A rental firm wants a printer that stands in front of an indoor wall and paints a full-colour picture straight onto it. Its customers are shops, schools and event halls that want a mural without a painter. Two people bring the machine by van, carry it in, set it up on whatever floor is there and leave it with a briefly trained user. It will be knocked in loading, put together and taken apart many times, and used near the public. Worn or broken pieces must be replaceable with hand tools.

The walls are painted plaster, dry and dusty, and seldom straight. The ink is water-based, in four colours. The head must not drop when the power fails or the stop is pressed. The mains cord is a standard detachable one for an IEC 60320 C14 inlet.

| Need | Target or limit |
|---|---|
| Picture in one set-up | at least 4.2 m wide and 1.8 m high |
| Lowest printed line | at most 0.5 m above the floor |
| Printing speed of the head | at least 0.7 m/s |
| Extra equipment on the head | 2.3 kg |
| Wall bowed or out of parallel | up to 80 mm |
| Floor out of level along the machine | up to 8 mm |
| Room height | 3.0 m |
| Floor length along the wall | at most 5.6 m |
| Longest piece in the van | 3.0 m |
| Mass, complete | at most 125 kg |
| Supply | 230 V, at most 250 W in printing |
| Emergency stop | EN ISO 13850 |
| Yearly volume | 150 |
| Cost to make | at most 5,000 euros |

**Design reasoning**

**What the picture asks for**

The picture is built from vertical bands: the head runs up or down, then steps sideways. At 360 dots per inch the dots lie 0.07 mm apart, so a band must land well beside the last one. I allow 2.7 kg for the carriage and 1.7 kg for the head, which with the 2.3 kg of extra equipment makes 6.7 kg, or 66 N to lift. Ink in full tanks adds another 4 N.

**A track, because the floor is magnified**

Wheels driven straight on the floor would be cheapest. But with wheels 400 mm apart, a 1 mm bump under one side moves a nozzle 2.4 m up by 6 mm. So the machine brings its own track: two aluminium rails 400 mm apart on ten sleepers with twenty braked castors. Each castor stem screws out by 10 mm, which covers the 8 mm floor error.

The track is 5 m long, in five sections. Each has two sleepers, so it stands and rolls by itself in the van. A trolley cage only 260 mm wide leaves 4,690 mm of travel.

**One rail guides, the other only carries**

Two profile guides would have to be parallel over 5 m of jointed track, or they would bind. I use one 15 mm guide on the room-side rail, with two blocks, and two steel wheels on a flat strip on the wall side. Slots in the plates over the blocks let the trolley settle on its wheels before they are tightened.

At each joint two 8 mm dowels align each rail, and the guide runs on 120 mm past it. Against tipping, the track's estimated 53 kg acts 0.25 m inside the wall-side castors: 130 N m. A generous 10 kg hung 0.45 m outside them gives 44 N m. But even if all 111 kg acted 0.25 m inside them, they would hold only 272 N m, or a push of 136 N at 2 m. The trolley's weight lies nearer the wall, so less than that tips the machine. Longer sleepers, to be worked out, must set the castors wider, and the mains cord, which now drops just outside them, must be led clear.

**A slim steel mast**

The mast is a 40 x 40 x 3 tube, bolted to the cage at two heights. Taking all 6.7 kg at the nozzles, 515 mm from the mast's middle, the moment is 34 N m. Over the 1,233 mm above the cage it bends the tube by ML²/2EI = 1.2 mm. A 40 mm aluminium profile has about the same second moment, 10 cm⁴, and would bend three times as far. The lean is the same at a given height in every band.

**Three axes**

*Up and down.* A screw with 10 mm lead would need 4,800 rpm for 0.8 m/s over more than 2 m, far above its whirling speed. A 15 mm toothed belt does it. The 0.64 N m servo, 5:1 planetary gearbox and 15.9 mm pulley radius give 0.64 x 5 / 0.0159 = 201 N, about 190 N after losses. Lifting at 5 m/s² needs 66 + 34 = 100 N. At 0.8 m/s the motor turns at 2,400 of its 3,000 rpm.

A counterweight would double the moving mass, so a 1.3 N m brake on the motor holds instead: 408 N at the belt against 66 N. The belt is tensioned to 400 N a strand; with half the brake's 408 N added it carries 604 N of its 1,200 N.

The motor points at the wall under the head. Laid along the track it would stick out of the cage. At the lowest place the head's sensor bracket passes 23 mm above it.

*Along the track.* This axis stands still while printing, so a 30:1 worm gearbox is good enough, and it resists being pushed. With 0.32 N m and half lost in the worm, the pinion gives 0.32 x 30 x 0.5 / 0.0159 = 300 N. Moving 58 kg at 1 m/s² takes 58 N, plus drag. Every band is approached from the same side, which keeps the backlash shut.

*Toward the wall.* A stepper with an 8 mm lead screw moves the head 100 mm on a 12 mm guide. An 80 mm bow over 1.8 m slopes by 4 x 80 / 1.8 = 178 mm a metre at its ends, so at 0.7 m/s the slide needs 125 mm/s. With a 4 mm lead the stepper would push 100 N at 450 rpm, but at only 30 mm/s. With 8 mm it turns at 940 rpm for 125 mm/s; as a stepper roughly keeps its power when it turns faster, 100 x 30 / 125 = 24 N are left. Speeding up the head and its extra equipment along that slope takes 4 x 5 x 0.178 = 3.6 N. The axis is horizontal, so only friction, tubes and leads resist the other 20 N. Two ultrasonic sensors, above and below the nozzles, give the gap.

Rubber buffers end the first two travels, and steel pins the third.

**Ink that rides along**

Tanks in the cabinet would need long tubes that flex at every stroke. Four 100 ml tanks ride on the carriage instead, so only short tubes to the head move, and only with the slow slide. The tanks stand above the nozzles, so each damper has a valve that opens only as ink is drawn. A magnetic cap seals the nozzles in pauses.

**Made without moulds**

At 150 machines a year and 5,000 euros, casting or moulding our own pieces doesn't pay. Frame pieces are sawn from T-slot profile; corner brackets and slot nuts are catalogue goods. The exception is the rail: 1,500 m a year carries a profile with its own ledge, which is milled so that the guides lie in line.

Most plates are laser-cut from 6061 and drilled in jigs; a plate's bearing seat and the pillar seats that line it up are bored in one set-up. Cabinet and covers are folded sheet, 1.2 mm steel and 1.5 mm aluminium. Shafts and wheels are turned from C45. Motors, gearboxes, guides, rack, belt, supplies, touch panel and print head are bought.

**Wires**

No wire runs to the track: its limit sensors ride on the trolley and sense plain brackets on the rail. One 8 mm cable serves the head. It passes through an eye 1.54 m above the floor and hangs in a free loop, with a plug at each end. The angled plugs don't pass the 20 mm eye, so a new cable is threaded before its second plug is fitted. A drag chain would cost more and add moving mass. Two clamps take the pull of the mains cord.

The stop button cuts the power to both servos, the head and the brake coil, so the brake closes, as it does when the power fails. How far the head sinks before it grips is to be measured.

**Putting together and taking apart**

The track comes first, then the cage on its blocks, with shims under the drive to set the pinion's mesh. Mast, belt drive, cabinet, carriage and head follow. Cabinet plate, desk and head are fitted out on the bench.

For the van, four M8 screws free the trolley, which lifts off. Its 56 kg are too much for two people; it must part into lighter loads, still to be worked out. At each track joint two guide screws and eight set screws are loosened, and the section draws off endways.

**Check**

- Picture: met, 4.66 m by 1.95 m between the limit sensors, against 4.2 m by 1.8 m. Speeding up and slowing down at 5 m/s² takes 64 mm at each end, which leaves 1.82 m at full speed.
- Lowest line: to be tested. The nozzles get down to 0.44 m before the limit sensor trips, or 0.45 m with the castors screwed out. But they reach full speed only at about 0.51 m; below that they must print while speeding up, with the drops timed by the encoder.
- Speed: met by the drive's figures, 0.8 m/s against 0.7. But at 0.7 m/s and 360 dots per inch each nozzle fires 9,900 times a second; the print head's data must show that it can.
- Extra head load: met in drive and brake. The lid's 1.5 mm sheet is too thin to carry it, so it is screwed to four M4 threads in the head's plate, on 8 mm spacers at least 33 mm long that pass through holes in the lid and come with the equipment. Print quality with it is to be tested.
- Wall: met along the track, with 100 mm of travel. Up the wall not shown: at 0.7 m/s the slide's 125 mm/s follows 125 / 0.7 = 179 mm a metre, against 178 at the ends of an 80 mm bow, but the 24 N at that speed are an estimate. The stepper's torque curve must confirm them, or a stronger one is needed. Whether the stepper keeps that pace against tubes and leads is to be tested.
- Floor: met, 10 mm against 8; a worse floor needs packing.
- Room height: met, 2.70 m of 3.0 m with the castors screwed out.
- Floor length: about 5.1 m with the cable's loop; to be checked with the barrier, which has 0.5 m left for both ends.
- Longest piece: met, the trolley lying down, 2.54 m of 3.0 m.
- Mass: likely missed, to be weighed. The allowance is 95 kg, but the pieces add up to nearer 109 kg. The longer sleepers and the barrier come on top, and only 16 kg are left. Round a machine 5.1 m long and 0.9 m deep the barrier alone could weigh only 2.3 kg a metre, so track and trolley must get lighter.
- Power: to be measured; lifting takes 66 x 0.8 = 53 W.
- Emergency stop: to be assessed. One contact and one contactor cut the servos; they must be shown to reach performance level c, the least that EN ISO 13850 asks.
- Volume: 150 a year, or three a week, met by processes without moulds.
- Cost: not costed; the pieces must be priced against the 5,000 euros before release. Stock profile, a single guided rail, the worm gearbox and the free cable loop serve it.
- Repair with hand tools: worn units unscrew; whether the pressed-in bearings come out with a hand puller is to be tried.
- Knocks, dust and repeated assembly: open until a trial has covered the sliding dowels and the guides' wipers.

Weak spots that stay open: the blocks stand only 134 mm apart, so an error of 0.02 mm in the guide moves the highest nozzle by about 0.3 mm, over four dots. They must be set wider, as the travel has 0.46 m to spare: 0.4 m more leaves 0.02 x 2,240 / 534 = 0.08 mm. The mast sways at about 10 Hz at best, so each step needs a pause. Both need test prints. The cable loop hangs beside the belt and its drive and could be snagged, and the mains cord trails behind the trolley. Near the public I accept neither, nor a hand crushed between head and motor: a barrier whose gate works the stop must keep people out, within 5.6 m of floor. The start button must move outside it, with a second stop, as the desk rides inside; a lead from them and the gate must trail with the mains cord.

**Still to be changed**

The model that follows doesn't yet have the longer sleepers with the mains cord led clear, the barrier with its stop and start button, the lighter loads, the saving in mass or the wider-set blocks. The first three hold up its release for people's safety, the last two for the brief.

design.py (build123d, millimetres) builds the pieces and their assembly, and ends with product, the parts list, where each made piece names the folder of its shop programs. Its other words: bodies: what moves as one, the first standing still; joins: how the copies of a body hold; joints: a tree, each at 0 in the pose drawn; stops: copies that meet at the end of a range; couples: gears, screws, belts and cables; cables: drawn only; order: each copy with the way it comes from, and how far; show: about six seconds of the product at work; yearly: how many are made in a year; spec: the ratings, loads, sizes and flows of such a product; drives: what moves each axis; tools: tool points with their payload; unit: two parts of one bought reducer or screw. Part 1 of 5:

FILE: design.py
"""Rail-guided vertical wall inkjet printer. x runs along the track, y toward the wall, z up."""
import math
from collections import defaultdict
from functools import cache

from build123d import *


# ---------------------------------------------------------------- stock and standard sizes
STEEL_T, ALU_T, BRACKET_T = 1.21, 1.52, 3.04  # sheet gauges
PLATE_5, PLATE_6, PLATE_8, PLATE_10, PLATE_16 = 4.76, 6.35, 7.94, 9.53, 15.88  # plate gauges
COVER_PLAY = 0.25  # a side, between a folded cover and what it slides over: room for paint and for the bends' scatter
EDGE_BREAK = 0.3  # brushed onto the cut edges that a hand meets, where a piece is too large for the tumbler
PITCH = {3: 0.5, 4: 0.7, 5: 0.8, 6: 1.0, 8: 1.25, 10: 1.5}  # ISO metric coarse
CLEAR = {3: 3.4, 4: 4.5, 5: 5.5, 6: 6.6, 8: 9.0, 10: 11.0}  # ISO 273 medium
SINK = {3: 6.72, 4: 8.96, 6: 13.44}  # ISO 10642 heads
WASHERS = {3: (7, 3.2, 0.5), 6: (12, 6.4, 1.6), 8: (16, 8.4, 1.6)}  # ISO 7089: outside, bore, thickness
FRAME_WASHER = (23, 8.4, 4)  # DIN 6340: it bridges a slot and bears over the roots of its lips
PILLAR_WASHER = (17, 6.4, 3)  # DIN 6340: it bridges a pillar's seat
CLINCH_HOLE = {3: 4.2, 4: 7.1}  # holes of self-clinching nuts and standoffs
BAR, RAIL_W, RAIL_H = 40, 30, 60  # T-slot profiles 4040 and 3060, slot 8
SLOT, CORE, PORT_THREAD = 8.2, 6.8, 24  # slot mouth; screw port for M8, and how deep it is tapped
BAR_LIP, RAIL_LIP, BAR_SLOT_DEPTH, RAIL_SLOT_DEPTH = 4.5, 2.2, 12.5, 9
BRACKET_W, BRACKET_WALL = 36, 6  # die-cast corner brackets
LARGE_BRACKET, SMALL_BRACKET = (60, 45), (40, 20)  # leg, and the screw's distance from the corner
# Profile rails: width, height, waist, hole pitch, screw, counterbore, its depth, height over the block, gap under it, block width, length, hole grid
GUIDE_15 = dict(w=15, h=15, waist=11, pitch=60, screw=4, head=7.5, sink=5.3, top=28, gap=4.3, block_w=34, block_l=61.4, grid=26, deep=5)
GUIDE_12 = dict(w=12, h=8, waist=10, pitch=25, screw=3, head=6, sink=4.5, top=13, gap=3, block_w=27, block_l=45.4, grid=20, deep=3.5)
SEAT_D, SEAT_DEPTH, SEAT_THROUGH, JOURNAL_R = 25.98, 8, 22, 10.01 / 2  # for a ball bearing 6000: seat N7, journal m5
Y_SEAT_D, Y_SEAT_THROUGH, Y_JOURNAL_R = 27.98, 24, 12.01 / 2  # the same for a 6001
STRIP_W, STRIP_T = 12, 5  # flat steel that slides in the slots
BUFFER_D, BUFFER_L = 20, 25  # rubber buffers at the ends of travel
SENSOR_REACH, SENSOR_T, SENSOR_HOLES = 40, 12, 16  # flat limit sensors: they pass 5 over the track's flags and 8 from the carriage plate
SOCKET_HOLE, PLUG_OUT, PLUG_LEG = 18.3, 30, 38  # circular connectors M16 of the head cable: panel hole, and the angled plug's two legs

# ---------------------------------------------------------------- track
SECTION, SECTIONS = 1000, 5
TRACK_START = -4030
TRACK_END = TRACK_START + SECTION * SECTIONS
GAUGE = 400
SLEEPER_L, CASTOR_SPAN = 600, 530
SLEEPER_X = (-3900, -3320, -2810, -2290, -1810, -1380, -890, -240, 160, 720)  # two a section, clamped in the slots
CASTOR_H, CASTOR_WHEEL, CASTOR_TRAIL = 65, 50, 18
CASTOR_THREAD, CASTOR_STEM, CASTOR_NUT = 10, 25, 5  # each stem screws out by up to 10 to level the track and plumb the mast, and is locked by a thin nut
CASTOR_TURN = (200, 180, 20, 330, 330, 170, 140, 170, 310, 180)
RAIL_Z = CASTOR_H + BAR + RAIL_H / 2
RAIL_TOP = RAIL_Z + RAIL_H / 2
UPPER_SLOT, LOWER_SLOT = RAIL_Z + RAIL_W / 2, RAIL_Z - RAIL_W / 2
RACK_W, RACK_H, RACK_PITCH = 15, 12, 5  # the running strip has the rack's width and height
MODULE = RACK_PITCH / math.pi
RACK_SCREWS = (-450, -150, 150, 450)
JOINER_L, JOINER_SCREWS = 200, (-80, -30, 30, 80)
JOINER_SLOTS = ((1, LOWER_SLOT), (-1, UPPER_SLOT))  # outside below and inside above, so that a joint carries bending
DOWEL_D, DOWEL_L, DOWEL_DEPTH, DOWEL_SEATS = 8, 24, 13, {1: 7.98, -1: 8.02}  # two a rail joint, in the reamed screw ports: pressed in at one end, sliding at the other
RAIL_THREAD = DOWEL_DEPTH + 20
LEDGE, LEDGE_TOP = 3, (RAIL_W - GUIDE_15["w"]) / 2  # the milled shoulder that the track guides lie on
GUIDE_LAP = 2 * GUIDE_15["pitch"]  # each guide runs on over the joint, so that two guides meet on one rail and one shoulder
LONG_GUIDE, SHORT_GUIDE = SECTION + GUIDE_LAP, SECTION - GUIDE_LAP
END_PLATE_W, END_PLATE_TOP, BUFFER_SPAN = 70, 90, 24  # on the rail that carries the rack; the top is measured from its middle
FLAG_IN = 68  # a corner bracket this far from each end is the flag that trips an X limit sensor before the buffers are met

# ---------------------------------------------------------------- trolley
BASE_Z = 210  # middle of the base frame
BASE_TOP, BASE_UNDER = BASE_Z + BAR / 2, BASE_Z - BAR / 2
POST_X, NEAR_Y, FAR_Y = 110, -230, 180  # the four uprights
UPRIGHT_L = 1010
CAGE_TOP = BASE_TOP + UPRIGHT_L
BASE_BEAM_L, BASE_BEAM_Y = 560, -35
TOP_BEAM_L, TOP_BEAM_Y = FAR_Y - NEAR_Y - BAR, (FAR_Y + NEAR_Y) / 2
TIE_L, HEAD_WAY = 2 * POST_X - BAR, 12.5
GUIDE_FACE = -GAUGE / 2 - RAIL_W / 2 - GUIDE_15["top"]
NEAR_TIE_Y, MAST_TIE_Y, OUTER_TIE_Y = GUIDE_FACE - PLATE_8 - BAR / 2, FAR_Y - BAR, 225
SIDE_TIE_Z = (730, CAGE_TOP - RAIL_H / 2)
GUIDE_X, GUIDE_PLATE_W, GUIDE_PLATE_DROP, GUIDE_PLATE_SCREWS = 67, 44, 25, 23
LEVEL_SET = 1  # slots in the guide plates let the trolley settle on its wheels without twisting the blocks
WHEEL_X, WHEEL_W, WHEEL_WEB = 55, 18, 3  # the wheels under the mast side
WHEEL_D = 2 * (BASE_Z - RAIL_TOP - RACK_H)
AXLE_SHOULDER, AXLE_L = 29, 39
X_SENSOR_Y = -138  # the X limit sensors look down from the inner faces of the base beams
POST_ROD, POST_H, POST_THREAD, POST_STUD, EYE_UP, EYE_TURN = 14, 280, 18, 30, 18.5, -50  # the rod and eye that hold the head cable up

# X drive: upright servo, worm reducer 30:1, cross shaft and pinion
# Every band is reached from the same side at a creep, so that the drag of the blocks' wipers keeps the backlash shut.
PINION_TEETH, PINION_BACKLASH = 20, 0.1
PINION_R = PINION_TEETH * MODULE / 2
SHIM, SHIM_T = (24, 30), 0.46  # four shims under the drive plate set the mesh; they are picked from 0.3 to 0.76 thick
X_DRIVE_Z = BASE_TOP + SHIM_T
X_PILOT, X_RECESS, X_RING_BORE, X_RING_L = 38.1, 3, 25, 7.5  # NEMA 23 pilot; a ring centres the gearbox's recess in the bore that centres the motor
X_PILOT_BORE = X_PILOT + 0.03
X_RATIO, WORM_OFFSET, X_MOTOR_Y, X_MOTOR_GRID = 30, 25, -12, 47.14  # NEMA 23 flange
X_SHAFT_X, X_SHAFT_Z = -WORM_OFFSET, RAIL_TOP + RACK_H - MODULE + PINION_R
X_HUB_L, X_HUB_BORE, X_SHAFT_D, X_JOURNAL = 50, 11, 12, 38.5
HANGER_Y, HANGER_W, HANGER_T, HANGER_DROP, HANGER_SCREWS = -174, 50, 12, 18, 30
X_SHAFT_START = HANGER_Y + HANGER_T / 2 - X_JOURNAL
X_SHAFT_L = X_MOTOR_Y + X_HUB_L / 2 - X_SHAFT_START
PINION_KEY, HUB_KEY = (3, 10, 7), (4, 20, X_SHAFT_L - X_HUB_L / 2)  # DIN 6885 keys: width, length, place on the shaft
PINION_SPACER_L = HANGER_Y + HANGER_T / 2 - SEAT_DEPTH + GAUGE / 2 - RACK_W / 2
PINION_GUARD_Y, PINION_GUARD_H, PINION_GUARD_SCREWS = -219, 35, 18
PINION_GUARD_Z = RAIL_TOP + RACK_H + 3 + PINION_GUARD_H / 2

# ---------------------------------------------------------------- mast and Y drive
MAST_L, MAST_WALL, MAST_CORNER = 2490, 3, 4  # precision steel tube 40 x 40 x 3; 2,500 with its cap
MAST_TOP, MAST_FACE = BASE_UNDER + MAST_L, FAR_Y + BAR / 2
Y_RAIL_L, Y_RAIL_Z = 2320, 1473
MAST_TIE_Z = (BASE_Z, CAGE_TOP - BAR / 2)
MAST_BRACKETS = ((BASE_TOP, 1), (CAGE_TOP, 1), (CAGE_TOP - BAR, -1))  # the corner's height, and which way the leg runs along the mast
BELT_Y, BELT_W, BELT_PITCH, PULLEY_TEETH = 267, 15, 5, 20  # HTD 5M
BELT_R = PULLEY_TEETH * BELT_PITCH / (2 * math.pi)
BELT_BACK, BELT_LAND, BELT_TOOTH = 1.17, 0.57, 1.94
DRIVE_Z, IDLER_Z, Y_RATIO = 250, 2645, 5
HOUSING_W, HOUSING_H, HOUSING_L = 120, 110, 105
HOUSING_Y = OUTER_TIE_Y + BAR / 2
STOP_W, STOP_L, STOP_H, STOP_SPAN, STOP_SCREW = 39, HOUSING_Y - MAST_FACE, 35, 21, 24  # the blocks at the guide's ends, each with two buffers
PILLAR_GRID, PILLAR_D, PILLAR_THREAD = (96, 86), 14, 16
SPIGOT_D, SPIGOT_L, SPIGOT_BORE = 10, 2.8, 10.02  # the pillars' ends, which bring the bearing in line with the gearbox
PILLAR_L = HOUSING_L - PLATE_10 - PLATE_8 + 2 * SPIGOT_L
HOUSING_SCREWS, COVER_SCREW_UP = 50, 10
SERVO_GRID, SERVO_PILOT, GEARBOX_L = 49.5, 50, 100  # 60 mm servo flange: four holes on a 70 mm circle
PILOT_BORE = SERVO_PILOT + 0.04
Y_SHAFT_START = HOUSING_Y + PLATE_10 - 8
Y_SHAFT_JOURNAL, Y_SHAFT_NECK, Y_SHAFT_L, Y_SHAFT_BORE = BELT_Y + 18 - Y_SHAFT_START, 58, 91, 23
Y_SHAFT_D, Y_SHAFT_SCREWS = 28, (77, 85)
PULLEY_KEY, GEARBOX_KEY, SOCKET_KEYWAY = (4, 20, 27.5), (5, 20, 18), (9.3, 72, 6)  # DIN 6885 keys: width, length, place on the shaft; the socket's keyway: floor, end, run-out hole
IDLER_BRACKET_L, IDLER_UP, IDLER_FOOT, IDLER_SLEEVE = 2 * (BELT_Y - HOUSING_Y - COVER_PLAY), 30, 12, 21
TENSIONER_SPAN, MAST_CAP_L, CHEEK_H = 32.5, 145, 55
Y_SENSOR_Z, MAST_LEAD_Z = (365, 2585), (445, 2515)  # the upper sensor's lead runs down inside the mast
GROMMET_HOLE, GROMMET_BORE = 16, 12  # a sensor's plug passes them
LEADS_Z, LEADS_CLIP = 256, (14, 7.6)  # the Y motor's three leads pass over a wheel in a P-clip of this reach and radius

# ---------------------------------------------------------------- cabinet
CAB_W, CAB_FRONT, CAB_BACK, CAB_H = 320, -126, 125, 655
CAB_Y, CAB_Z = NEAR_Y + BAR / 2 + CAB_W / 2, 420
CAB_LIP, CAB_OPENING, DESK_FOOT, DESK_SLOPE = 20, 480, 518, 45  # heights from the cabinet's underside
DESK_RIDGE = CAB_FRONT + (CAB_H - DESK_FOOT) / math.tan(math.radians(DESK_SLOPE))
CAB_SCREW_Z = (70, 430)
CAB_SPACER_L = FAR_Y - BAR / 2 - CAB_Y - CAB_W / 2
SCREEN_UP, SCREEN_WINDOW, SCREEN_GRID, BUTTON_AT = 90, (156, 88), (196, 90), (136, -60)  # seven-inch screen, 154 x 86 visible
INLET_AT, FAN_AT, FAN_GRID, INLET_SCREWS = (30, 385), (45, 175), 50, 40  # x and height on the room side
CLIP_REACH, CLIP_R, CORD_CLAMP_R = 12, 5, 5.8  # P-clips of 7 mm: nylon for the head's lead, rubber-lined steel for the 8 mm mains cord
CORD_OUT = BAR / 2 + RAIL_W / 2 + CORD_CLAMP_R  # the mains cord leaves its connector in front of the side tie
HEAD_SOCKET_AT, VENT_AT = (55, 570), (0, 330)  # on the wall side
STOP_AT, USB_AT = (130, 62), (-62, 460)  # on the desk beside the screen, and on the room side; both behind the near upright
EARTH_Z, EARTH_Y = 490, dict(zip(("frame", "inlet", "door", "plate", "48 V", "24 V", "desk"), range(-135, 0, 20)))  # a welded stud on the back for each earth core
LUG, LUG_T, LUG_SCREW, ROOF_LUG_X, FRONT_LUG_Z = 20, 3, 12, 70, 504  # steel angle 20 x 20 x 3: the desk is screwed to four lugs
DESK_SCREW_Y = CAB_W / 2 - STEEL_T - LUG_SCREW
GLANDS, SENSOR_GLAND_AT = ((-10, -30), (-10, 35), (-10, 70), (-10, 105)), (-55, 105)  # in the floor
DOOR_W, DOOR_H, DOOR_DEPTH = 301, 490, 11
DOOR_X, DOOR_Y, DOOR_Z = CAB_FRONT - DOOR_DEPTH - 1, -42.5, 669
HINGE_X, HINGE_Y, HINGE_Z, DOOR_SWING = CAB_FRONT - 9, DOOR_Y - DOOR_W / 2 - 12, (490, 850), 140
LOCK_AT, LOCK_SCREWS = (114, -4), 64
DOOR_EARTH_AT = (-165, 560)  # y and z
DOOR_TAB_AT = (-120, CAB_Z + CAB_OPENING - 1)  # it reaches under the desk's edge, so that the shut door can't be lifted off its pins
# The mounting plate and what stands on it, as seen through the door
PANEL_W, PANEL_H, PANEL_T, PANEL_UP, PANEL_GRID, PANEL_STANDOFF = 260, 430, PLATE_5, 250, (240, 410), 12
PANEL_X = CAB_BACK - PANEL_STANDOFF - PANEL_T
SUPPLY_48, SUPPLY_48_AT, SUPPLY_48_GRID = (225, 124, 41), (65, 82), (150, 50)
SUPPLY_24, SUPPLY_24_AT, SUPPLY_24_GRID, SUPPLY_PITCH = (99, 82, 30), (-72, 45), (74, 62), 9.5
DRIVE_AT, DRIVE_SCREWS = {"Y": (-95, -110), "X": (-35, -110)}, 130
CONTACTOR_AT, CONTACTOR_SCREWS, TERMINALS_AT, TERMINAL_SCREWS, PANEL_EARTH_AT = (35, -130), 66, (92, -95), 40, (100, -160)
BOARD_T, BOARD_STANDOFF = 1.6, 8
MAIN_BOARD, MAIN_BOARD_GRID, MAIN_BOARD_AT = (110, 80), (100, 70), (-62, 150)
MAIN_PLUGS = {  # keyed plugs JST XH; VH for the supply, PH for start and USB: x, y, turn, poles
    "Y drive": (-33, -33, 0, 6), "X drive": (-13, -33, 0, 6), "brake": (3, -33, 0, 2), "contactor": (14, -33, 0, 2), "supply": (35, -33, 0, 2),
    "head": (-31, 33, 0, 10), "USB": (-9.5, 33, 0, 4), "start": (2, 33, 0, 2), "stop": (15, 33, 0, 5), "screen": (28.5, 33, 0, 2), "fan": (39, 33, 0, 2), "Y encoder": (-11, 23, 0, 4),
    "X low": (-49, -19.5, 90, 3), "X high": (-49, -6.5, 90, 3), "Y low": (-49, 6.5, 90, 3), "Y high": (-49, 19.5, 90, 3),
}

# ---------------------------------------------------------------- carriage and head
CARRIAGE_W, CARRIAGE_H, CARRIAGE_Z, Y_BLOCK_SPAN = 136, 270, 750, 184
CARRIAGE_BACK = MAST_FACE + GUIDE_15["top"]
CARRIAGE_FACE = CARRIAGE_BACK + PLATE_8
CARRIAGE_COVER_W = CARRIAGE_W + 2 * (COVER_PLAY + ALU_T)
BUFFER_Y = CARRIAGE_BACK + PLATE_8 / 2
INK_BOX_Z, INK_BOX_H, INK_BOX_DEPTH, INK_BOX_SCREWS = 821.5, 133, 62, 90
TANK, TANK_X, TANK_Y, TANK_NECK = (42, 24, 129), 45, (249.5, 274.5), 16
TANK_Z = INK_BOX_Z + INK_BOX_H / 2 - ALU_T - TANK[2]  # each hangs by its cap, clear of the box's floor
SHROUD_Z, SHROUD_H, SHROUD_DEPTH, SHROUD_SCREWS = 685, 138, 97, 100
CARRIAGE_SOCKET_AT = (300, 634)  # y and z, on the shroud's far side
CLAMP_Z, CLAMP_H, CLAMP_L, CLAMP_T, JAW_T, CLAMP_GRID, CLAMP_FEET = 717.5, 70, 52, 13, PLATE_6, (28, 52), 30
JAW_GROOVE = (BELT_W + 2, 3.175, 2.2)  # between the centres of its ends, width, depth
CLAMP_X = -BELT_R - BELT_BACK - CLAMP_T / 2
CLIP_AT = (-27, 690)  # x and z of the screw of the head cable's clip
# Z slide
ARM_X, ARM_Z, ARM_L, ARM_H, ARM_SCREWS = 26, 680, 264, 90, (-35, 0, 35)
Z_RAIL_L, Z_RAIL_Y, Z_RAIL_Z, Z_BLOCK_Y, Z_PIN = 145.4, 415, 702, 400, 4
Z_SCREW_X, Z_SCREW_Z, Z_LEAD, Z_MOTOR_Y, Z_MOTOR_GRID = -10, 657, 8, 313, 31  # NEMA 17 flange
Z_MOUNT_W, Z_MOUNT_SCREWS, Z_SENSOR_Z = 60, (-30, 10), 706
LEAD_WAY, LEAD_BORE, LEAD_WAY_AT = 14, 11, (-9, 702.5)  # the leads of stepper and home sensor pass the mount here
TUBE_CLAMP, TUBE_CLAMP_X, TUBE_CLAMP_SCREWS, TUBE_PITCH, TUBE_UP, TUBE_GRIP = (26, 16, 8), -21, 18, 6, 9, 3.9  # it holds the four ink tubes on top of the mount
NUT_Y, NUT_BORE, NUT_CIRCLE, NUT_BLOCK_T, NUT_BLOCK_H, NUT_BLOCK_W, NUT_BLOCK_SCREWS = 385, 10.4, 16, 12, 28, 30, 20
SLIDE_X = ARM_X - GUIDE_12["top"] - PLATE_6 / 2
SLIDE_L, SLIDE_H, SLIDE_WINDOW = 244, 134, (85, 72)
HEAD_BOARD, HEAD_BOARD_GRID, HEAD_BOARD_AT = (116, 82), (106, 72), (474, 709)
HEAD_PLUGS = {"trunk": (27, 35, 0, 14), "upper sensor": (52, 19, 90, 3), "laser": (52, 7.5, 90, 2), "lower sensor": (52, -4, 90, 3), "home": (52, -17, 90, 3), "Z motor": (36, -35, 0, 4), "print head": (-51, 0, 270, 16)}
# Head box
HEAD_W, HEAD_L, HEAD_FRONT, HEAD_Z = 90, 248, 620, 688
HEAD_H = SLIDE_H + 4 * (ALU_T + COVER_PLAY)
HEAD_SCREWS = (-225, -30)  # from the box's front
EXTRA_GRID, EXTRA_AT = (35, 92), (-32.5, 0)  # M4 threads in the head plate for extra equipment, whose 8 mm spacers pass the lid; the slide arm never reaches them
NOZZLE_T, GUARD_T, GUARD, NOZZLE, NOZZLE_SCREWS, PRINTHEAD_SCREWS = 7, 3, (56, 70), (30, 34), 110, 56
DAMPER_Z, HEAD_GROMMET_Y = (-15, -5, 5, 15), 386
DAMPER_BAR, DAMPER_BAR_Y, DAMPER_BAR_SCREWS = (8, 96, 12), 553.8, 86  # it keeps the dampers on their inlets
NOZZLE_CAP, CAP_SEAL, CAP_SQUEEZE, MAGNET, MAGNET_GRID = (82, 80, 14), (29, 33, 8), 0.5, (6, 3), (70, 50)
NOZZLE_RECESS = 0.5  # of the nozzles behind their guard
CAP_FLOOR = GUARD_T - NOZZLE_RECESS - CAP_SQUEEZE + CAP_SEAL[2]
SONAR_X, SONAR_Y, SONAR_UP, SONAR_W, SONAR_FOOT, SONAR_SCREWS = 28, 580, 23, 28, 35, (-29, -16)
LASER_X, LASER_Y, LASER_UP, LASER_BLOCK, LASER_BORE, LASER_SCREWS = -12, 415, 30, (18, 30, 44), 12.1, 18

X_RANGE = [TRACK_START + BUFFER_L + POST_X + BAR / 2, TRACK_END - BUFFER_L - POST_X - BAR / 2]
Y_RANGE = [Y_RAIL_Z - CARRIAGE_Z + s * (Y_RAIL_L - 2 * BUFFER_L - CARRIAGE_H) / 2 for s in (-1, 1)]  # the blocks then have 37 of rail left
Z_RANGE = [Z_RAIL_Y - Z_BLOCK_Y + s * (Z_RAIL_L - GUIDE_12["block_l"]) / 2 for s in (-1, 1)]

X, Y, Z = Vector(1, 0, 0), Vector(0, 1, 0), Vector(0, 0, 1)
UP, DOWN = (Align.CENTER, Align.CENTER, Align.MIN), (Align.CENTER, Align.CENTER, Align.MAX)
CUT, BOTH = Mode.SUBTRACT, (-1, 1)


# ================================================================ modelling helpers
def on(at, way=Z, x=None):
    """A place whose z axis points along way."""
    return Plane(origin=at, z_dir=way, x_dir=x).location


def grid(size, at=(0, 0)):
    """The four corners of a rectangle."""
    return [(at[0] + a * size[0] / 2, at[1] + b * size[1] / 2) for a in BOTH for b in BOTH]


def pair(at, dx, dy):
    return [(at[0] + s * dx / 2, at[1] + s * dy / 2) for s in BOTH]


def rail_holes(guide, length):
    count = int((length - 12) // guide["pitch"]) + 1
    return [(k - (count - 1) / 2) * guide["pitch"] for k in range(count)]


@cache
def turned(*points):
    """The solid of revolution about z of an outline of (radius, z) points."""
    with BuildPart() as part:
        with BuildSketch(Plane.XZ):
            with BuildLine():
                Polyline(*points, close=True)
            make_face()
        revolve(axis=Axis.Z)
    return part.part


def tapped(d, depth, *places):
    """Blind tapped holes, drilled three pitches deeper than their thread."""
    core, drilled = (d - PITCH[d]) / 2, depth + 3 * PITCH[d]
    tool = turned((0, 0), (d / 2, 0), (d / 2, -depth), (core, -depth), (core, -drilled), (0, -drilled - 0.6 * core))
    with Locations(*places):
        add(tool, mode=CUT)


def holes(d, *places, depth=None):
    """Plain holes, right through unless a depth is given."""
    with Locations(*places):
        Hole(d / 2, depth)


def countersunk(d, *places):
    with Locations(*places):
        CounterSinkHole(CLEAR[d] / 2, SINK[d] / 2, counter_sink_angle=90)


def bored(d, depth, *places):
    """Bored seats with a flat floor and a lead-in."""
    with Locations(*places):
        add(turned((0, 0), (d / 2 + 0.5, 0), (d / 2, -0.5), (d / 2, -depth), (0, -depth)), mode=CUT)


def folded(plane, corners, t, start, end):
    """Sheet bent at an inside radius of one thickness. Its outside runs anticlockwise through corners on plane; it reaches from start to end along the plane's normal."""
    outer = [Vector(p) for p in corners]
    lefts = [Z.cross((b - a).normalized()) for a, b in zip(outer, outer[1:])]
    mitres = [(a + b) / (1 + a.dot(b)) for a, b in zip([lefts[0], *lefts], [*lefts, lefts[-1]])]
    inner = [p + m * t for p, m in zip(outer, mitres)]
    with BuildPart() as sheet:
        with BuildSketch(plane.offset(start)):
            with BuildLine():
                FilletPolyline(*outer, radius=2 * t)
                Line(outer[-1], inner[-1])
                FilletPolyline(*inner[::-1], radius=t)
                Line(inner[0], outer[0])
            make_face()
        extrude(amount=end - start, dir=plane.z_dir)
    return sheet.part


def cut_edges(sheet, t):
    """The edges along the outline of a folded sheet, on both of its sides."""
    sides = [face for face in sheet.faces() if not any(math.isclose(edge.length, t, abs_tol=1e-3) for edge in face.edges())]
    edges = [edge for face in sides for edge in face.outer_wire().edges()]
    return [edge for edge in edges if sum(map(edge.is_same, edges)) == 1]


def pan(w, h, t, sides, top, bottom):
    """A tray with its outside on z = 0 and flanges that rise by sides, top and bottom (0: none)."""
    a, b = w / 2, h / 2
    across = [(-b, bottom)] * bool(bottom) + [(-b, 0), (b, 0), (b, top)]
    with BuildPart() as tray:
        add(folded(Plane.XZ, [(-a, sides), (-a, 0), (a, 0), (a, sides)], t, 2 * t - b, b - 2 * t * bool(bottom)))
        add(folded(Plane.YZ, across, t, 2 * t - a, a - 2 * t))
    return tray.part


def t_slot(lip, depth, width, upright):
    """Slot 8, with its mouth on y = 0."""
    half = [(SLOT / 2, 1), (SLOT / 2, -lip), (width / 2, -lip), (width / 2, -lip - upright), (width / 2 - depth + lip + upright, -depth)]
    return Face(Wire.make_polygon([(-x, y) for x, y in half] + half[::-1]))


@cache
def bar_section():
    slot = t_slot(BAR_LIP, BAR_SLOT_DEPTH, 20, 4.2)
    with BuildSketch() as section:
        RectangleRounded(BAR, BAR, 2)
        with PolarLocations(BAR / 2, 4):
            add(slot, rotation=-90, mode=CUT)
        Circle(CORE / 2, mode=CUT)
        with GridLocations(30, 30, 2, 2):
            Rectangle(6.5, 6.5, mode=CUT)
    return section.sketch


@cache
def rail_section():
    slot = t_slot(RAIL_LIP, RAIL_SLOT_DEPTH, 16.5, 3)
    void = [(4.4, -9), (8.4, -5), (13, -5), (13, 5), (8.4, 5), (4.4, 9)]
    mouths = [Location((0, s * RAIL_H / 2), 90 - 90 * s) for s in BOTH] + [Location((s * RAIL_W / 2, k * RAIL_W / 2), -90 * s) for s in BOTH for k in BOTH]
    with BuildSketch() as section:
        RectangleRounded(RAIL_W, RAIL_H, 1.5)
        with Locations(*mouths):
            add(slot, mode=CUT)
        Polygon(*void, *[(-x, -y) for x, y in void], align=None, mode=CUT)
        with GridLocations(1, RAIL_W, 1, 2):
            Circle(CORE / 2, mode=CUT)
        with GridLocations(23.3, 53.3, 2, 2):
            Rectangle(3.4, 3.4, mode=CUT)
    return section.sketch


def track_section(stock=0):
    """The 30 x 60 profile with a ledge for the guide; stock is what the mill takes off the ledge."""
    with BuildSketch() as section:
        add(rail_section())
        with Locations((-RAIL_W / 2, LEDGE_TOP - LEDGE)):
            Rectangle(LEDGE, LEDGE + stock, align=(Align.MAX, Align.MIN))
    return section.sketch


def tapped_ports(length, ends):
    """M8 threads in a profile's screw ports."""
    holes(8, *[on((0, 0, s * length / 2), Z * s) for s in ends], depth=PORT_THREAD)


# ================================================================ track
@cache
def make_track_rail():
    with BuildPart() as rail:
        extrude(track_section(), SECTION / 2, both=True)
        for s, seat in DOWEL_SEATS.items():  # the dowels' seats, and behind them M8 threads, so that any section can take the end plates
            with Locations(*[on((0, k * RAIL_W / 2, s * SECTION / 2), Z * -s) for k in BOTH]):
                add(turned((0, 0), (seat / 2, 0), (seat / 2, DOWEL_DEPTH), (4, DOWEL_DEPTH), (4, RAIL_THREAD), (0, RAIL_THREAD)), mode=CUT)
    return rail.part


@cache
def make_sleeper():
    with BuildPart() as sleeper:
        extrude(bar_section(), SLEEPER_L / 2, both=True)
        chamfer(sleeper.faces().filter_by(Plane.XY).edges(), EDGE_BREAK)
        holes(CLEAR[CASTOR_THREAD], *[on((0, 0, s * CASTOR_SPAN / 2), Y) for s in BOTH])  # room for the castors' stems
    return sleeper.part


def slot_strip(length, d, places):
    with BuildPart() as strip:
        Box(length, STRIP_W, STRIP_T, align=DOWN)
        holes(d, *[(x, 0) for x in places])
    return strip.part


@cache
def make_rail_joiner():
    return slot_strip(JOINER_L, 6, JOINER_SCREWS)


@cache
def make_track_nut_strip():
    return slot_strip(SECTION - 10, 4, rail_holes(GUIDE_15, SECTION))


@cache
def make_long_nut_strip():
    return slot_strip(LONG_GUIDE - 10, 4, rail_holes(GUIDE_15, LONG_GUIDE))


@cache
def make_short_nut_strip():
    return slot_strip(SHORT_GUIDE - 10, 4, rail_holes(GUIDE_15, SHORT_GUIDE))


@cache
def make_running_strip():
    with BuildPart() as strip:
        Box(SECTION, RACK_W, RACK_H, align=UP)
        countersunk(4, *[(x, 0, RACK_H) for x in RACK_SCREWS])
    return strip.part


@cache
def make_end_plate():
    with BuildPart() as plate:
        with BuildSketch() as outline:
            half = [(RAIL_W / 2, 2 - RAIL_H / 2), (RAIL_W / 2, RAIL_H / 2), (END_PLATE_W / 2, RAIL_H / 2 + 10), (END_PLATE_W / 2, 60), (RAIL_W / 2, END_PLATE_TOP)]
            Polygon(*half, *[(-x, y) for x, y in half[::-1]], align=None)
            fillet(outline.vertices(), 4)
        extrude(amount=PLATE_10)
        holes(CLEAR[8], *[(0, s * RAIL_W / 2) for s in BOTH])
        holes(6, *pair((0, BASE_Z - RAIL_Z), BUFFER_SPAN, 0))
    return plate.part


# ================================================================ trolley frame
@cache
def make_base_beam():
    with BuildPart() as beam:
        extrude(bar_section(), BASE_BEAM_L / 2, both=True)
        holes(CLEAR[8], *[on((0, 0, y - BASE_BEAM_Y), X) for y in (NEAR_TIE_Y, MAST_TIE_Y, OUTER_TIE_Y)])
        holes(CLEAR[8], *[on((0, 0, y - BASE_BEAM_Y), Y) for y in (NEAR_Y, FAR_Y)])
    return beam.part


@cache
def make_top_beam():
    with BuildPart() as beam:
        extrude(bar_section(), TOP_BEAM_L / 2, both=True)
        holes(CLEAR[8], on((0, 0, MAST_TIE_Y - TOP_BEAM_Y), X))
    return beam.part


@cache
def make_base_tie():
    with BuildPart() as tie:
        extrude(bar_section(), TIE_L / 2, both=True)
        tapped_ports(TIE_L, BOTH)
    return tie.part


@cache
def make_mast_tie():
    with BuildPart() as tie:
        add(make_base_tie())
        holes(CLEAR[6], on((0, 0, 0), X))
        holes(HEAD_WAY, on((-BAR / 2, 0, 0), -X), depth=BAR_LIP + 1)  # the screw's head and washer pass the lips and bear on the slot's floor
    return tie.part


@cache
def make_side_tie():
    with BuildPart() as tie:
        extrude(rail_section(), TIE_L / 2, both=True)
    return tie.part


@cache
def make_upright():
    with BuildPart() as upright:
        extrude(bar_section(), UPRIGHT_L / 2, both=True)
        tapped_ports(UPRIGHT_L, BOTH)
    return upright.part


@cache
def make_guide_plate():
    with BuildPart() as plate:
        with BuildSketch():
            with Locations((0, -GUIDE_PLATE_DROP)):
                RectangleRounded(GUIDE_PLATE_W, BASE_TOP - UPPER_SLOT + GUIDE_PLATE_DROP, 3, align=(Align.CENTER, Align.MIN))
            with Locations(*pair((0, BASE_Z - UPPER_SLOT), GUIDE_PLATE_SCREWS, 0)):
                SlotCenterToCenter(2 * LEVEL_SET, CLEAR[8], rotation=90, mode=CUT)
        extrude(amount=PLATE_8)
        holes(CLEAR[4], *grid([GUIDE_15["grid"]] * 2))
    return plate.part


WHEEL_TREAD = ((WHEEL_D / 2 - 1, 0), (WHEEL_D / 2, 1), (WHEEL_D / 2, WHEEL_W - 1), (WHEEL_D / 2 - 1, WHEEL_W))
WHEEL_SEAT, CIRCLIP_GROOVE = ((16.49, WHEEL_W), (15.99, WHEEL_W - 0.5), (15.99, WHEEL_WEB), (13.5, WHEEL_WEB), (13.5, 0)), (33.7, WHEEL_WEB + 10, 1.3)
AXLE_FLANGE = 24
AXLE_OUTLINE = ((AXLE_FLANGE / 2, 11), (8.5, 14.5), (8.5, AXLE_SHOULDER), (6, AXLE_SHOULDER), (6, AXLE_L - 0.7), (5.5, AXLE_L - 0.2))


@cache
def make_wheel():  # seat for a 6201 bearing and a DIN 472 circlip
    d, z, width = CIRCLIP_GROOVE
    with BuildPart() as wheel:
        add(turned(*WHEEL_TREAD, *WHEEL_SEAT))
        with Locations((0, 0, z)):
            Cylinder(d / 2, width, align=UP, mode=CUT)
    return wheel.part


@cache
def make_wheel_axle():
    with BuildPart() as axle:
        add(turned((0, 0), (AXLE_FLANGE / 2, 0), *AXLE_OUTLINE, (0, AXLE_OUTLINE[-1][1])))
        holes(CLEAR[6], (0, 0))
    return axle.part


@cache
def make_cable_post():
    with BuildPart() as post:
        Cylinder(POST_ROD / 2, POST_H, align=UP)
        tapped(8, POST_THREAD, on((0, 0, 0), -Z), (0, 0, POST_H))
    return post.part


# ================================================================ X drive
@cache
def make_drive_plate():
    reach = 2 * POST_X + 24
    with BuildPart() as plate:
        with BuildSketch() as outline:
            Rectangle(reach, 66)
            with Locations((0, HANGER_Y - X_MOTOR_Y)):
                Rectangle(reach, 30)
                Rectangle(40, X_MOTOR_Y - HANGER_Y, align=(Align.CENTER, Align.MIN))
            fillet(outline.vertices(), 6)
        extrude(amount=PLATE_6)
        bored(X_PILOT_BORE, PLATE_6, (0, 0, PLATE_6))
        holes(CLEAR[4], *grid([X_MOTOR_GRID] * 2))
        holes(CLEAR[5], *[(X_SHAFT_X + s * HANGER_SCREWS / 2, HANGER_Y - X_MOTOR_Y) for s in BOTH])
        holes(CLEAR[6], *[(s * POST_X, y) for s in BOTH for y in (0, HANGER_Y - X_MOTOR_Y)])
    return plate.part


@cache
def make_mesh_shim():
    with BuildPart() as shim:
        with BuildSketch():
            RectangleRounded(*SHIM, 6)
        extrude(amount=SHIM_T)
        holes(CLEAR[6], (0, 0))
    return shim.part


RING_OUTLINE = ((X_PILOT / 2 - 0.5, 0), (X_PILOT / 2, 0.5), (X_PILOT / 2, X_RING_L - 0.5), (X_PILOT / 2 - 0.5, X_RING_L))


@cache
def make_centring_ring():
    return turned((X_RING_BORE / 2, 0), *RING_OUTLINE, (X_RING_BORE / 2, X_RING_L))


@cache
def make_shaft_hanger():
    rise = X_DRIVE_Z - X_SHAFT_Z
    with BuildPart() as hanger:
        with BuildSketch() as outline:
            with Locations((0, -HANGER_DROP)):
                Rectangle(HANGER_W, HANGER_DROP + rise, align=(Align.CENTER, Align.MIN))
            fillet(outline.vertices().group_by(Axis.Y)[0], 10)
        extrude(amount=HANGER_T)
        holes(SEAT_THROUGH, (0, 0))
        bored(SEAT_D, SEAT_DEPTH, (0, 0, HANGER_T))
        tapped(5, 12, *[on((s * HANGER_SCREWS / 2, rise, HANGER_T / 2), Y) for s in BOTH])
        tapped(3, 8, *[on((x, y, HANGER_T / 2), X * x) for x, y in grid((HANGER_W, PINION_GUARD_SCREWS), (0, PINION_GUARD_Z - X_SHAFT_Z))])
    return hanger.part


@cache
def make_pinion_guard():  # keeps fingers out of the mesh
    reach = HANGER_Y - PINION_GUARD_Y
    with BuildPart() as guard:
        add(pan(HANGER_W + 2 * STEEL_T, PINION_GUARD_H, STEEL_T, reach + HANGER_T / 2, reach - HANGER_T / 2 - 1, 0))
        holes(CLEAR[3], *[on((0, s * PINION_GUARD_SCREWS / 2, reach), X) for s in BOTH])
    return guard.part


def key_shape(w, length):
    """A DIN 6885 A key that stands on x = 0, along z."""
    with BuildPart() as key:
        with BuildSketch(Plane.YZ):
            SlotOverall(length, w, rotation=90)
        extrude(amount=w)
    return key.part


def key_floor(d, w):
    return d / 2 - 0.6 * w


PINION_END = ((JOURNAL_R - 0.5, 0), (JOURNAL_R, 0.5), (JOURNAL_R, X_JOURNAL), (X_SHAFT_D / 2, X_JOURNAL))
HUB_END = ((X_SHAFT_D / 2, X_SHAFT_L - X_HUB_L), (X_HUB_BORE / 2 - 0.01, X_SHAFT_L - X_HUB_L), (X_HUB_BORE / 2 - 0.01, X_SHAFT_L - 0.5), (X_HUB_BORE / 2 - 0.51, X_SHAFT_L))
KEYSEATS, PINION_THREAD, PINION_BORE, PINION_KEYWAY = ((10, PINION_KEY), (X_HUB_BORE, HUB_KEY)), 11, 10.03, 6.4


@cache
def make_pinion_shaft():
    with BuildPart() as shaft:
        add(turned((0, 0), *PINION_END, *HUB_END, (0, X_SHAFT_L)))
        for d, (w, length, z) in KEYSEATS:
            add(Pos(key_floor(d, w), 0, z) * key_shape(w, length), mode=CUT)
        tapped(4, PINION_THREAD, on((0, 0, 0), -Z))
    return shaft.part


@cache
def make_pinion():  # involute teeth, 20 degrees, circular pitch 5
    base, tip, root = PINION_R * math.cos(math.radians(20)), PINION_R + MODULE, PINION_R - 1.25 * MODULE
    involute = lambda r: math.sqrt(max(r * r / base**2 - 1, 0)) - math.acos(min(base / r, 1))
    half = lambda r: (RACK_PITCH / 2 - PINION_BACKLASH) / (2 * PINION_R) + involute(PINION_R) - involute(r)
    point = lambda r, side: (r * math.cos(half(r)), side * r * math.sin(half(r)))
    with BuildSketch() as tooth:
        with BuildLine():
            for side in BOTH:
                Line((0, 0), point(base, side))
                ThreePointArc(*[point(r, side) for r in (base, PINION_R, tip)])
            ThreePointArc(point(tip, -1), (tip, 0), point(tip, 1))
        make_face()
    with BuildPart() as pinion:
        with BuildSketch():
            Circle(root)
            with PolarLocations(0, PINION_TEETH):
                add(tooth.sketch)
            Circle(PINION_BORE / 2, mode=CUT)
            Rectangle(PINION_KEYWAY, PINION_KEY[0], align=(Align.MIN, Align.CENTER), mode=CUT)
        extrude(amount=RACK_W)
    return pinion.part


def sleeve(outer, bore, length):
    with BuildPart() as ring:
        Cylinder(outer / 2, length, align=UP)
        holes(bore, (0, 0))
    return ring.part


@cache
def make_pinion_spacer():
    return sleeve(14, 10.2, PINION_SPACER_L)


@cache
def make_pinion_washer():
    return sleeve(16, CLEAR[4], BRACKET_T)


# ================================================================ mast and Y drive
def mast_holes():
    """Diameter, mouth and outward direction of each hole in the mast's walls, from its foot. All but the grommets' are tapped; the guide's are drilled through the guide itself."""
    front = [(4, 0, Y_RAIL_Z + z) for z in rail_holes(GUIDE_15, Y_RAIL_L)] + [(6, x, z) for x, z in grid((STOP_SPAN, Y_RAIL_L + 2 * STOP_SCREW), (0, Y_RAIL_Z))]
    back = [(6, 0, z) for z in (*MAST_TIE_Z, *(z + s * SMALL_BRACKET[1] for z, s in MAST_BRACKETS))]
    side = [(4, 0, z + s * SENSOR_HOLES / 2) for z in Y_SENSOR_Z for s in BOTH] + [(GROMMET_HOLE, 0, z) for z in MAST_LEAD_Z]
    return [(d, way * BAR / 2 + (x, 0, z - BASE_UNDER), way) for way, face in ((Y, front), (-Y, back), (X, side)) for d, x, z in face]


@cache
def make_mast():
    with BuildPart() as mast:
        with BuildSketch():
            RectangleRounded(BAR, BAR, MAST_CORNER)
            RectangleRounded(BAR - 2 * MAST_WALL, BAR - 2 * MAST_WALL, MAST_CORNER - MAST_WALL, mode=CUT)
        extrude(amount=MAST_L)
        for size in (4, 6, GROMMET_HOLE):
            holes(size, *[on(at, way) for d, at, way in mast_holes() if d == size], depth=MAST_WALL + 1)
    return mast.part


@cache
def make_stop_block():  # from the guide's end on the mast's face; the carriage comes from +z
    with BuildPart() as stop:
        Box(STOP_W, STOP_L, STOP_H, align=(Align.CENTER, Align.MIN, Align.MAX))
        countersunk(6, *[on((s * STOP_SPAN / 2, STOP_L, -STOP_SCREW), Y) for s in BOTH])
        tapped(6, 12, *pair((0, BUFFER_Y - MAST_FACE), STOP_SPAN, 0))
    return stop.part


@cache
def make_mast_cap():
    with BuildPart() as cap:
        with BuildSketch():
            with Locations((0, -BAR / 2)):
                RectangleRounded(BAR, MAST_CAP_L, MAST_CORNER, align=(Align.CENTER, Align.MIN))
        extrude(amount=PLATE_10)
        holes(CLEAR[5], *pair((0, BELT_Y - FAR_Y), 0, TENSIONER_SPAN))
    return cap.part


@cache
def make_mast_cheek():  # the plate behind the idler, which braces the cap
    with BuildPart() as cheek:
        with BuildSketch():
            RectangleRounded(MAST_CAP_L - BAR / 4, CHEEK_H, 3, align=(Align.MAX, Align.MAX))
        extrude(amount=BRACKET_T)
    return cheek.part


@cache
def make_idler_bracket():  # a fork about the idler's axis, x; a tensioning screw pulls on each leg
    with BuildPart() as bracket:
        with BuildSketch():
            with Locations((0, -IDLER_FOOT)):
                RectangleRounded(IDLER_BRACKET_L, IDLER_FOOT + IDLER_UP, 2, align=(Align.CENTER, Align.MIN))
            RectangleRounded(IDLER_SLEEVE + 2 * COVER_PLAY, 42, 2, mode=CUT)
        extrude(amount=PLATE_16 / 2, both=True)
        holes(8.1, on((IDLER_BRACKET_L / 2, 0, 0), X), depth=IDLER_BRACKET_L / 2)
        holes(8, on((-IDLER_BRACKET_L / 2, 0, 0), -X), depth=IDLER_BRACKET_L / 2)
        tapped(5, 20, *[on((s * TENSIONER_SPAN / 2, IDLER_UP, 0), Y) for s in BOTH])
    return bracket.part


def housing_plate(t):
    with BuildPart() as plate:
        with BuildSketch():
            RectangleRounded(HOUSING_W, HOUSING_H, 3)
        extrude(amount=t)
        tapped(4, 8, *[on((s * HOUSING_W / 2, COVER_SCREW_UP, t / 2), X * s) for s in BOTH], on((0, -HOUSING_H / 2, t / 2), -Y))
    return plate.part


@cache
def make_bearing_plate():
    with BuildPart() as plate:
        add(housing_plate(PLATE_10))
        holes(Y_SEAT_THROUGH, (0, 0))
        bored(Y_SEAT_D, SEAT_DEPTH, (0, 0, PLATE_10))
        bored(SPIGOT_BORE, SPIGOT_L + 0.2, *[(x, y, PLATE_10) for x, y in grid(PILLAR_GRID)])
        countersunk(6, *[(s * STOP_SPAN / 2, Y_RAIL_Z - Y_RAIL_L / 2 - STOP_SCREW - DRIVE_Z, PLATE_10) for s in BOTH])
        countersunk(6, *[on((x, y, 0), -Z) for x, y in grid(PILLAR_GRID)])
        holes(CLEAR[6], *[(s * HOUSING_SCREWS / 2, BASE_Z - DRIVE_Z) for s in BOTH])
    return plate.part


@cache
def make_gearbox_plate():
    with BuildPart() as plate:
        add(housing_plate(PLATE_8))
        bored(PILOT_BORE, PLATE_8, (0, 0, PLATE_8))
        bored(SPIGOT_BORE, PLATE_8, *[(x, y, PLATE_8) for x, y in grid(PILLAR_GRID)])
        holes(CLEAR[5], *grid([SERVO_GRID] * 2))
    return plate.part


PILLAR_END = ((SPIGOT_D / 2 - 0.4, 0), (SPIGOT_D / 2, 0.4), (SPIGOT_D / 2, SPIGOT_L), (PILLAR_D / 2, SPIGOT_L))


@cache
def make_pillar():
    with BuildPart() as pillar:
        add(turned((0, 0), *PILLAR_END, *[(r, PILLAR_L - z) for r, z in PILLAR_END[::-1]], (0, PILLAR_L)))
        tapped(6, PILLAR_THREAD, on((0, 0, 0), -Z), (0, 0, PILLAR_L))
    return pillar.part


PULLEY_END = ((Y_JOURNAL_R - 0.5, 0), (Y_JOURNAL_R, 0.5), (Y_JOURNAL_R, Y_SHAFT_JOURNAL), (10, Y_SHAFT_JOURNAL), (10, Y_SHAFT_NECK - 4), (Y_SHAFT_D / 2, Y_SHAFT_NECK))
GEARBOX_SOCKET = ((7.51, Y_SHAFT_L), (7.01, Y_SHAFT_L - 0.5), (7.01, Y_SHAFT_L - Y_SHAFT_BORE))


@cache
def make_pulley_shaft():
    floor, end, run_out = SOCKET_KEYWAY
    with BuildPart() as shaft:
        add(turned((0, 0), *PULLEY_END, (Y_SHAFT_D / 2, Y_SHAFT_L), *GEARBOX_SOCKET, (0, Y_SHAFT_L - Y_SHAFT_BORE)))
        holes(5, *[on((-Y_SHAFT_D / 2, 0, z), -X) for z in Y_SHAFT_SCREWS], depth=10)
        add(Pos(key_floor(12, PULLEY_KEY[0]), 0, PULLEY_KEY[2]) * key_shape(*PULLEY_KEY[:2]), mode=CUT)
        holes(run_out, on((Y_SHAFT_D / 2, 0, end), X), depth=10)
        with BuildSketch(Plane.XY.offset(end)):
            Rectangle(floor, GEARBOX_KEY[0], align=(Align.MIN, Align.CENTER))
        extrude(amount=Y_SHAFT_L - end, mode=CUT)
    return shaft.part


@cache
def make_drive_cover():
    a, b = HOUSING_W / 2 + COVER_PLAY + STEEL_T, HOUSING_H / 2
    with BuildPart() as cover:
        add(folded(Plane.XY, [(a, -b), (a, b + STEEL_T), (-a, b + STEEL_T), (-a, -b)], STEEL_T, 0, HOUSING_L))
        with BuildSketch(Plane.XZ.offset(-b)):  # a slot for each strand of the belt, too narrow for a finger
            with GridLocations(2 * (BELT_R - BELT_LAND), 1, 2, 1):
                RectangleRounded(8, 2 * (BELT_Y - HOUSING_Y + 11), 2)
        extrude(amount=3, both=True, mode=CUT)
        holes(CLEAR[4], *[on((0, COVER_SCREW_UP, z), X) for z in (PLATE_10 / 2, HOUSING_L - PLATE_8 / 2)])
    return cover.part


@cache
def make_drive_floor():  # closes the pulley in from below
    with BuildPart() as floor:
        with BuildSketch():
            RectangleRounded(HOUSING_W, HOUSING_L - 1, 2)
        extrude(amount=STEEL_T)
        holes(CLEAR[4], (0, (PLATE_10 - HOUSING_L) / 2), (0, (HOUSING_L - PLATE_8) / 2))
    return floor.part


# ================================================================ cabinet
def desk_plane():
    """The sloping panel's outside, at the middle of the screen, from the middle of the cabinet's underside."""
    slope = X.rotate(Axis.Y, -DESK_SLOPE)
    return Plane(Vector(CAB_FRONT, 0, DESK_FOOT) + slope * SCREEN_UP, x_dir=-Y, z_dir=slope.cross(Y))


@cache
def make_cabinet_body(brushed=True):
    t, b = STEEL_T, CAB_W / 2
    drop, edge = t * math.tan(math.radians(DESK_SLOPE / 2)), CAB_FRONT + 2 * t
    with BuildPart() as body:
        add(folded(Plane.XY, [(CAB_FRONT, CAB_LIP - b), (CAB_FRONT, -b), (CAB_BACK, -b), (CAB_BACK, b), (CAB_FRONT, b), (CAB_FRONT, b - CAB_LIP)], t, 0, CAB_H - t))
        with BuildSketch(Plane.XZ) as slope:  # the sides follow the desk
            Polygon((CAB_FRONT - 1, CAB_OPENING), (edge, CAB_OPENING), (edge, DESK_FOOT - drop + t), (DESK_RIDGE + drop, CAB_H - t), (DESK_RIDGE + 20, CAB_H - t), (DESK_RIDGE + 20, CAB_H), (CAB_FRONT - 1, CAB_H), align=None)
            fillet(slope.vertices().sort_by_distance((DESK_RIDGE + drop, CAB_H - t))[0], 3)
        extrude(amount=b, both=True, mode=CUT)
        if brushed:
            chamfer([e for e in cut_edges(body, t) if e.center().Z < CAB_OPENING - t], EDGE_BREAK)  # the desk covers the rest
        holes(CLEAR[6], *[on((s * POST_X, 0, z), Y) for s in BOTH for z in CAB_SCREW_Z])
        with BuildSketch(Plane.XZ.offset(b)):  # room side
            with Locations(INLET_AT):  # IEC 60320 C14 inlet with switch and fuse
                Rectangle(27.5, 47.5)
                with GridLocations(INLET_SCREWS, 1, 2, 1):
                    Circle(CLEAR[3] / 2)
            with Locations(USB_AT):
                Circle(22.3 / 2)
            with Locations(FAN_AT):
                Circle(57 / 2)
                with GridLocations(FAN_GRID, FAN_GRID, 2, 2):
                    Circle(CLEAR[4] / 2)
        extrude(amount=-t, mode=CUT)
        with BuildSketch(Plane.XZ.offset(-b)):  # wall side
            with Locations(HEAD_SOCKET_AT):
                Circle(SOCKET_HOLE / 2)
            with Locations(VENT_AT):
                with GridLocations(70, 12, 2, 7):
                    SlotOverall(60, 4)
        extrude(amount=t, mode=CUT)
        with BuildSketch(Plane.YZ.offset(CAB_BACK)):  # back
            with Locations(*grid(PANEL_GRID, (0, PANEL_UP))):
                Circle(CLINCH_HOLE[4] / 2)
        extrude(amount=-t, mode=CUT)
    return body.part

@cache
def make_cabinet_desk(brushed=True):
    with BuildPart() as desk:
        add(folded(Plane.XZ, [(CAB_BACK, CAB_H), (DESK_RIDGE, CAB_H), (CAB_FRONT, DESK_FOOT), (CAB_FRONT, CAB_OPENING)], STEEL_T, -CAB_W / 2, CAB_W / 2))
        with BuildSketch(desk_plane()):
            RectangleRounded(*SCREEN_WINDOW, 2)
            with Locations(*grid(SCREEN_GRID)):
                Circle(CLINCH_HOLE[3] / 2)
            with Locations(BUTTON_AT):
                Circle(16.2 / 2)
            with Locations(STOP_AT):
                Circle(22.3 / 2)
        extrude(amount=-STEEL_T, mode=CUT)
        if brushed:
            window = [edge for side in desk.faces().filter_by(desk_plane()) for edge in side.inner_wires().sort_by(SortBy.LENGTH)[-1].edges()]
            chamfer(cut_edges(desk, STEEL_T) + window, EDGE_BREAK)
        for s in BOTH:
            holes(CLEAR[4], (ROOF_LUG_X, s * DESK_SCREW_Y, CAB_H), on((CAB_FRONT, s * DESK_SCREW_Y, FRONT_LUG_Z), -X), depth=STEEL_T)
    return desk.part


@cache
def make_door_tab():
    with BuildPart() as angle:
        with BuildSketch():
            Polygon((0, 0), (LUG, 0), (LUG, LUG_T), (LUG_T, LUG_T), (LUG_T, LUG), (0, LUG), align=None)
        extrude(amount=LUG / 2, both=True)
    return angle.part


@cache
def make_desk_lug():
    with BuildPart() as lug:
        add(make_door_tab())
        holes(4, on((LUG_SCREW, 0, 0), Y))
    return lug.part


@cache
def make_cabinet_floor():
    front, back, b = CAB_FRONT + STEEL_T, CAB_BACK - STEEL_T, CAB_W / 2 - 2 * STEEL_T
    with BuildPart() as floor:
        add(folded(Plane.XZ, [(front, CAB_LIP), (front, 0), (back, 0), (back, CAB_LIP)], STEEL_T, -b, b))
        holes(16.3, *GLANDS)
        holes(25.3, SENSOR_GLAND_AT)
    return floor.part


@cache
def make_door():
    with BuildPart() as door:
        add(pan(DOOR_W, DOOR_H, STEEL_T, DOOR_DEPTH, DOOR_DEPTH, DOOR_DEPTH))
        holes(18.4, LOCK_AT)
        holes(CLEAR[4], *[(LOCK_AT[0], LOCK_AT[1] + s * LOCK_SCREWS / 2) for s in BOTH])
    return door.part


@cache
def make_cabinet_spacer():
    return sleeve(14, CLEAR[6], CAB_SPACER_L)


PANEL_M4 = [p for at in DRIVE_AT.values() for p in pair(at, 0, DRIVE_SCREWS)] + pair(CONTACTOR_AT, 0, CONTACTOR_SCREWS)


@cache
def make_mounting_plate():
    with BuildPart() as plate:
        with BuildSketch():
            RectangleRounded(PANEL_W, PANEL_H, 4)
        extrude(amount=-PANEL_T)
        holes(CLEAR[4], *grid(PANEL_GRID), *grid(SUPPLY_48_GRID[::-1], SUPPLY_48_AT))
        holes(CLEAR[3], *grid(SUPPLY_24_GRID, SUPPLY_24_AT))
        holes(4, *PANEL_M4, PANEL_EARTH_AT)
        holes(3, *grid(MAIN_BOARD_GRID, MAIN_BOARD_AT), *pair(TERMINALS_AT, TERMINAL_SCREWS, 0))
    return plate.part


def bare_board(size, screws):
    with BuildPart() as board:
        Box(*size, BOARD_T, align=UP)
        holes(3.2, *grid(screws))
    return board.part


@cache
def make_main_board():
    return bare_board(MAIN_BOARD, MAIN_BOARD_GRID)


# ================================================================ carriage
@cache
def make_carriage_plate():  # seen from the wall, so that its x is the product's -x
    edges = [z - CARRIAGE_Z + s * span / 2 for z, span in ((INK_BOX_Z, INK_BOX_SCREWS), (SHROUD_Z, SHROUD_SCREWS)) for s in BOTH]
    with BuildPart() as plate:
        with BuildSketch():
            RectangleRounded(CARRIAGE_W, CARRIAGE_H, 3)
        extrude(amount=PLATE_8)
        holes(CLEAR[4], *[p for s in BOTH for p in grid([GUIDE_15["grid"]] * 2, (0, s * Y_BLOCK_SPAN / 2))])
        holes(CLEAR[4], *[(-ARM_X - PLATE_8 / 2, ARM_Z - CARRIAGE_Z + z) for z in ARM_SCREWS])
        holes(CLEAR[4], *pair((-CLAMP_X, CLAMP_Z - CARRIAGE_Z), 0, CLAMP_FEET))
        tapped(3, 8, *[on((s * CARRIAGE_W / 2, y, PLATE_8 / 2), X * s) for s in BOTH for y in edges])
    return plate.part


@cache
def make_belt_clamp():
    with BuildPart() as block:
        Box(CLAMP_L, CLAMP_H, CLAMP_T, align=(Align.MIN, Align.CENTER, Align.CENTER))
        holes(CLEAR[4], *grid(CLAMP_GRID, (BELT_Y - CARRIAGE_FACE, 0)))
        tapped(4, 10, *[on((0, s * CLAMP_FEET / 2, 0), -X) for s in BOTH])
    return block.part


@cache
def make_belt_jaw():  # its grooves take seven teeth of each end of the HTD 5M belt
    with BuildPart() as jaw:
        Box(CLAMP_GRID[0] + 12, CLAMP_H, JAW_T, align=DOWN)
        with BuildSketch():
            with GridLocations(1, BELT_PITCH, 1, int(CLAMP_H / BELT_PITCH)):
                SlotCenterToCenter(*JAW_GROOVE[:2])
        extrude(amount=-JAW_GROOVE[2], mode=CUT)
        holes(4, *grid(CLAMP_GRID))
    return jaw.part


@cache
def make_slide_arm():
    rail = (Z_RAIL_Y - CARRIAGE_FACE, Z_RAIL_Z - ARM_Z)
    with BuildPart() as arm:
        with BuildSketch() as outline:
            half = [(0, ARM_H / 2), (ARM_L, ARM_H / 2), (ARM_L, 5), (100, -ARM_H / 2), (0, -ARM_H / 2)]
            Polygon(*half[::-1], align=None)
            fillet(outline.vertices().filter_by_position(Axis.X, 1, ARM_L), 5)
        extrude(amount=PLATE_8)
        holes(3, *[(rail[0] + x, rail[1]) for x in rail_holes(GUIDE_12, Z_RAIL_L)])
        holes(Z_PIN, *pair(rail, Z_RAIL_L + Z_PIN, 0))
        holes(CLEAR[4], *[(Z_MOTOR_Y + PLATE_8 / 2 - CARRIAGE_FACE, z) for z in Z_MOUNT_SCREWS])
        tapped(4, 10, *[on((0, z, PLATE_8 / 2), -X) for z in ARM_SCREWS])
    return arm.part
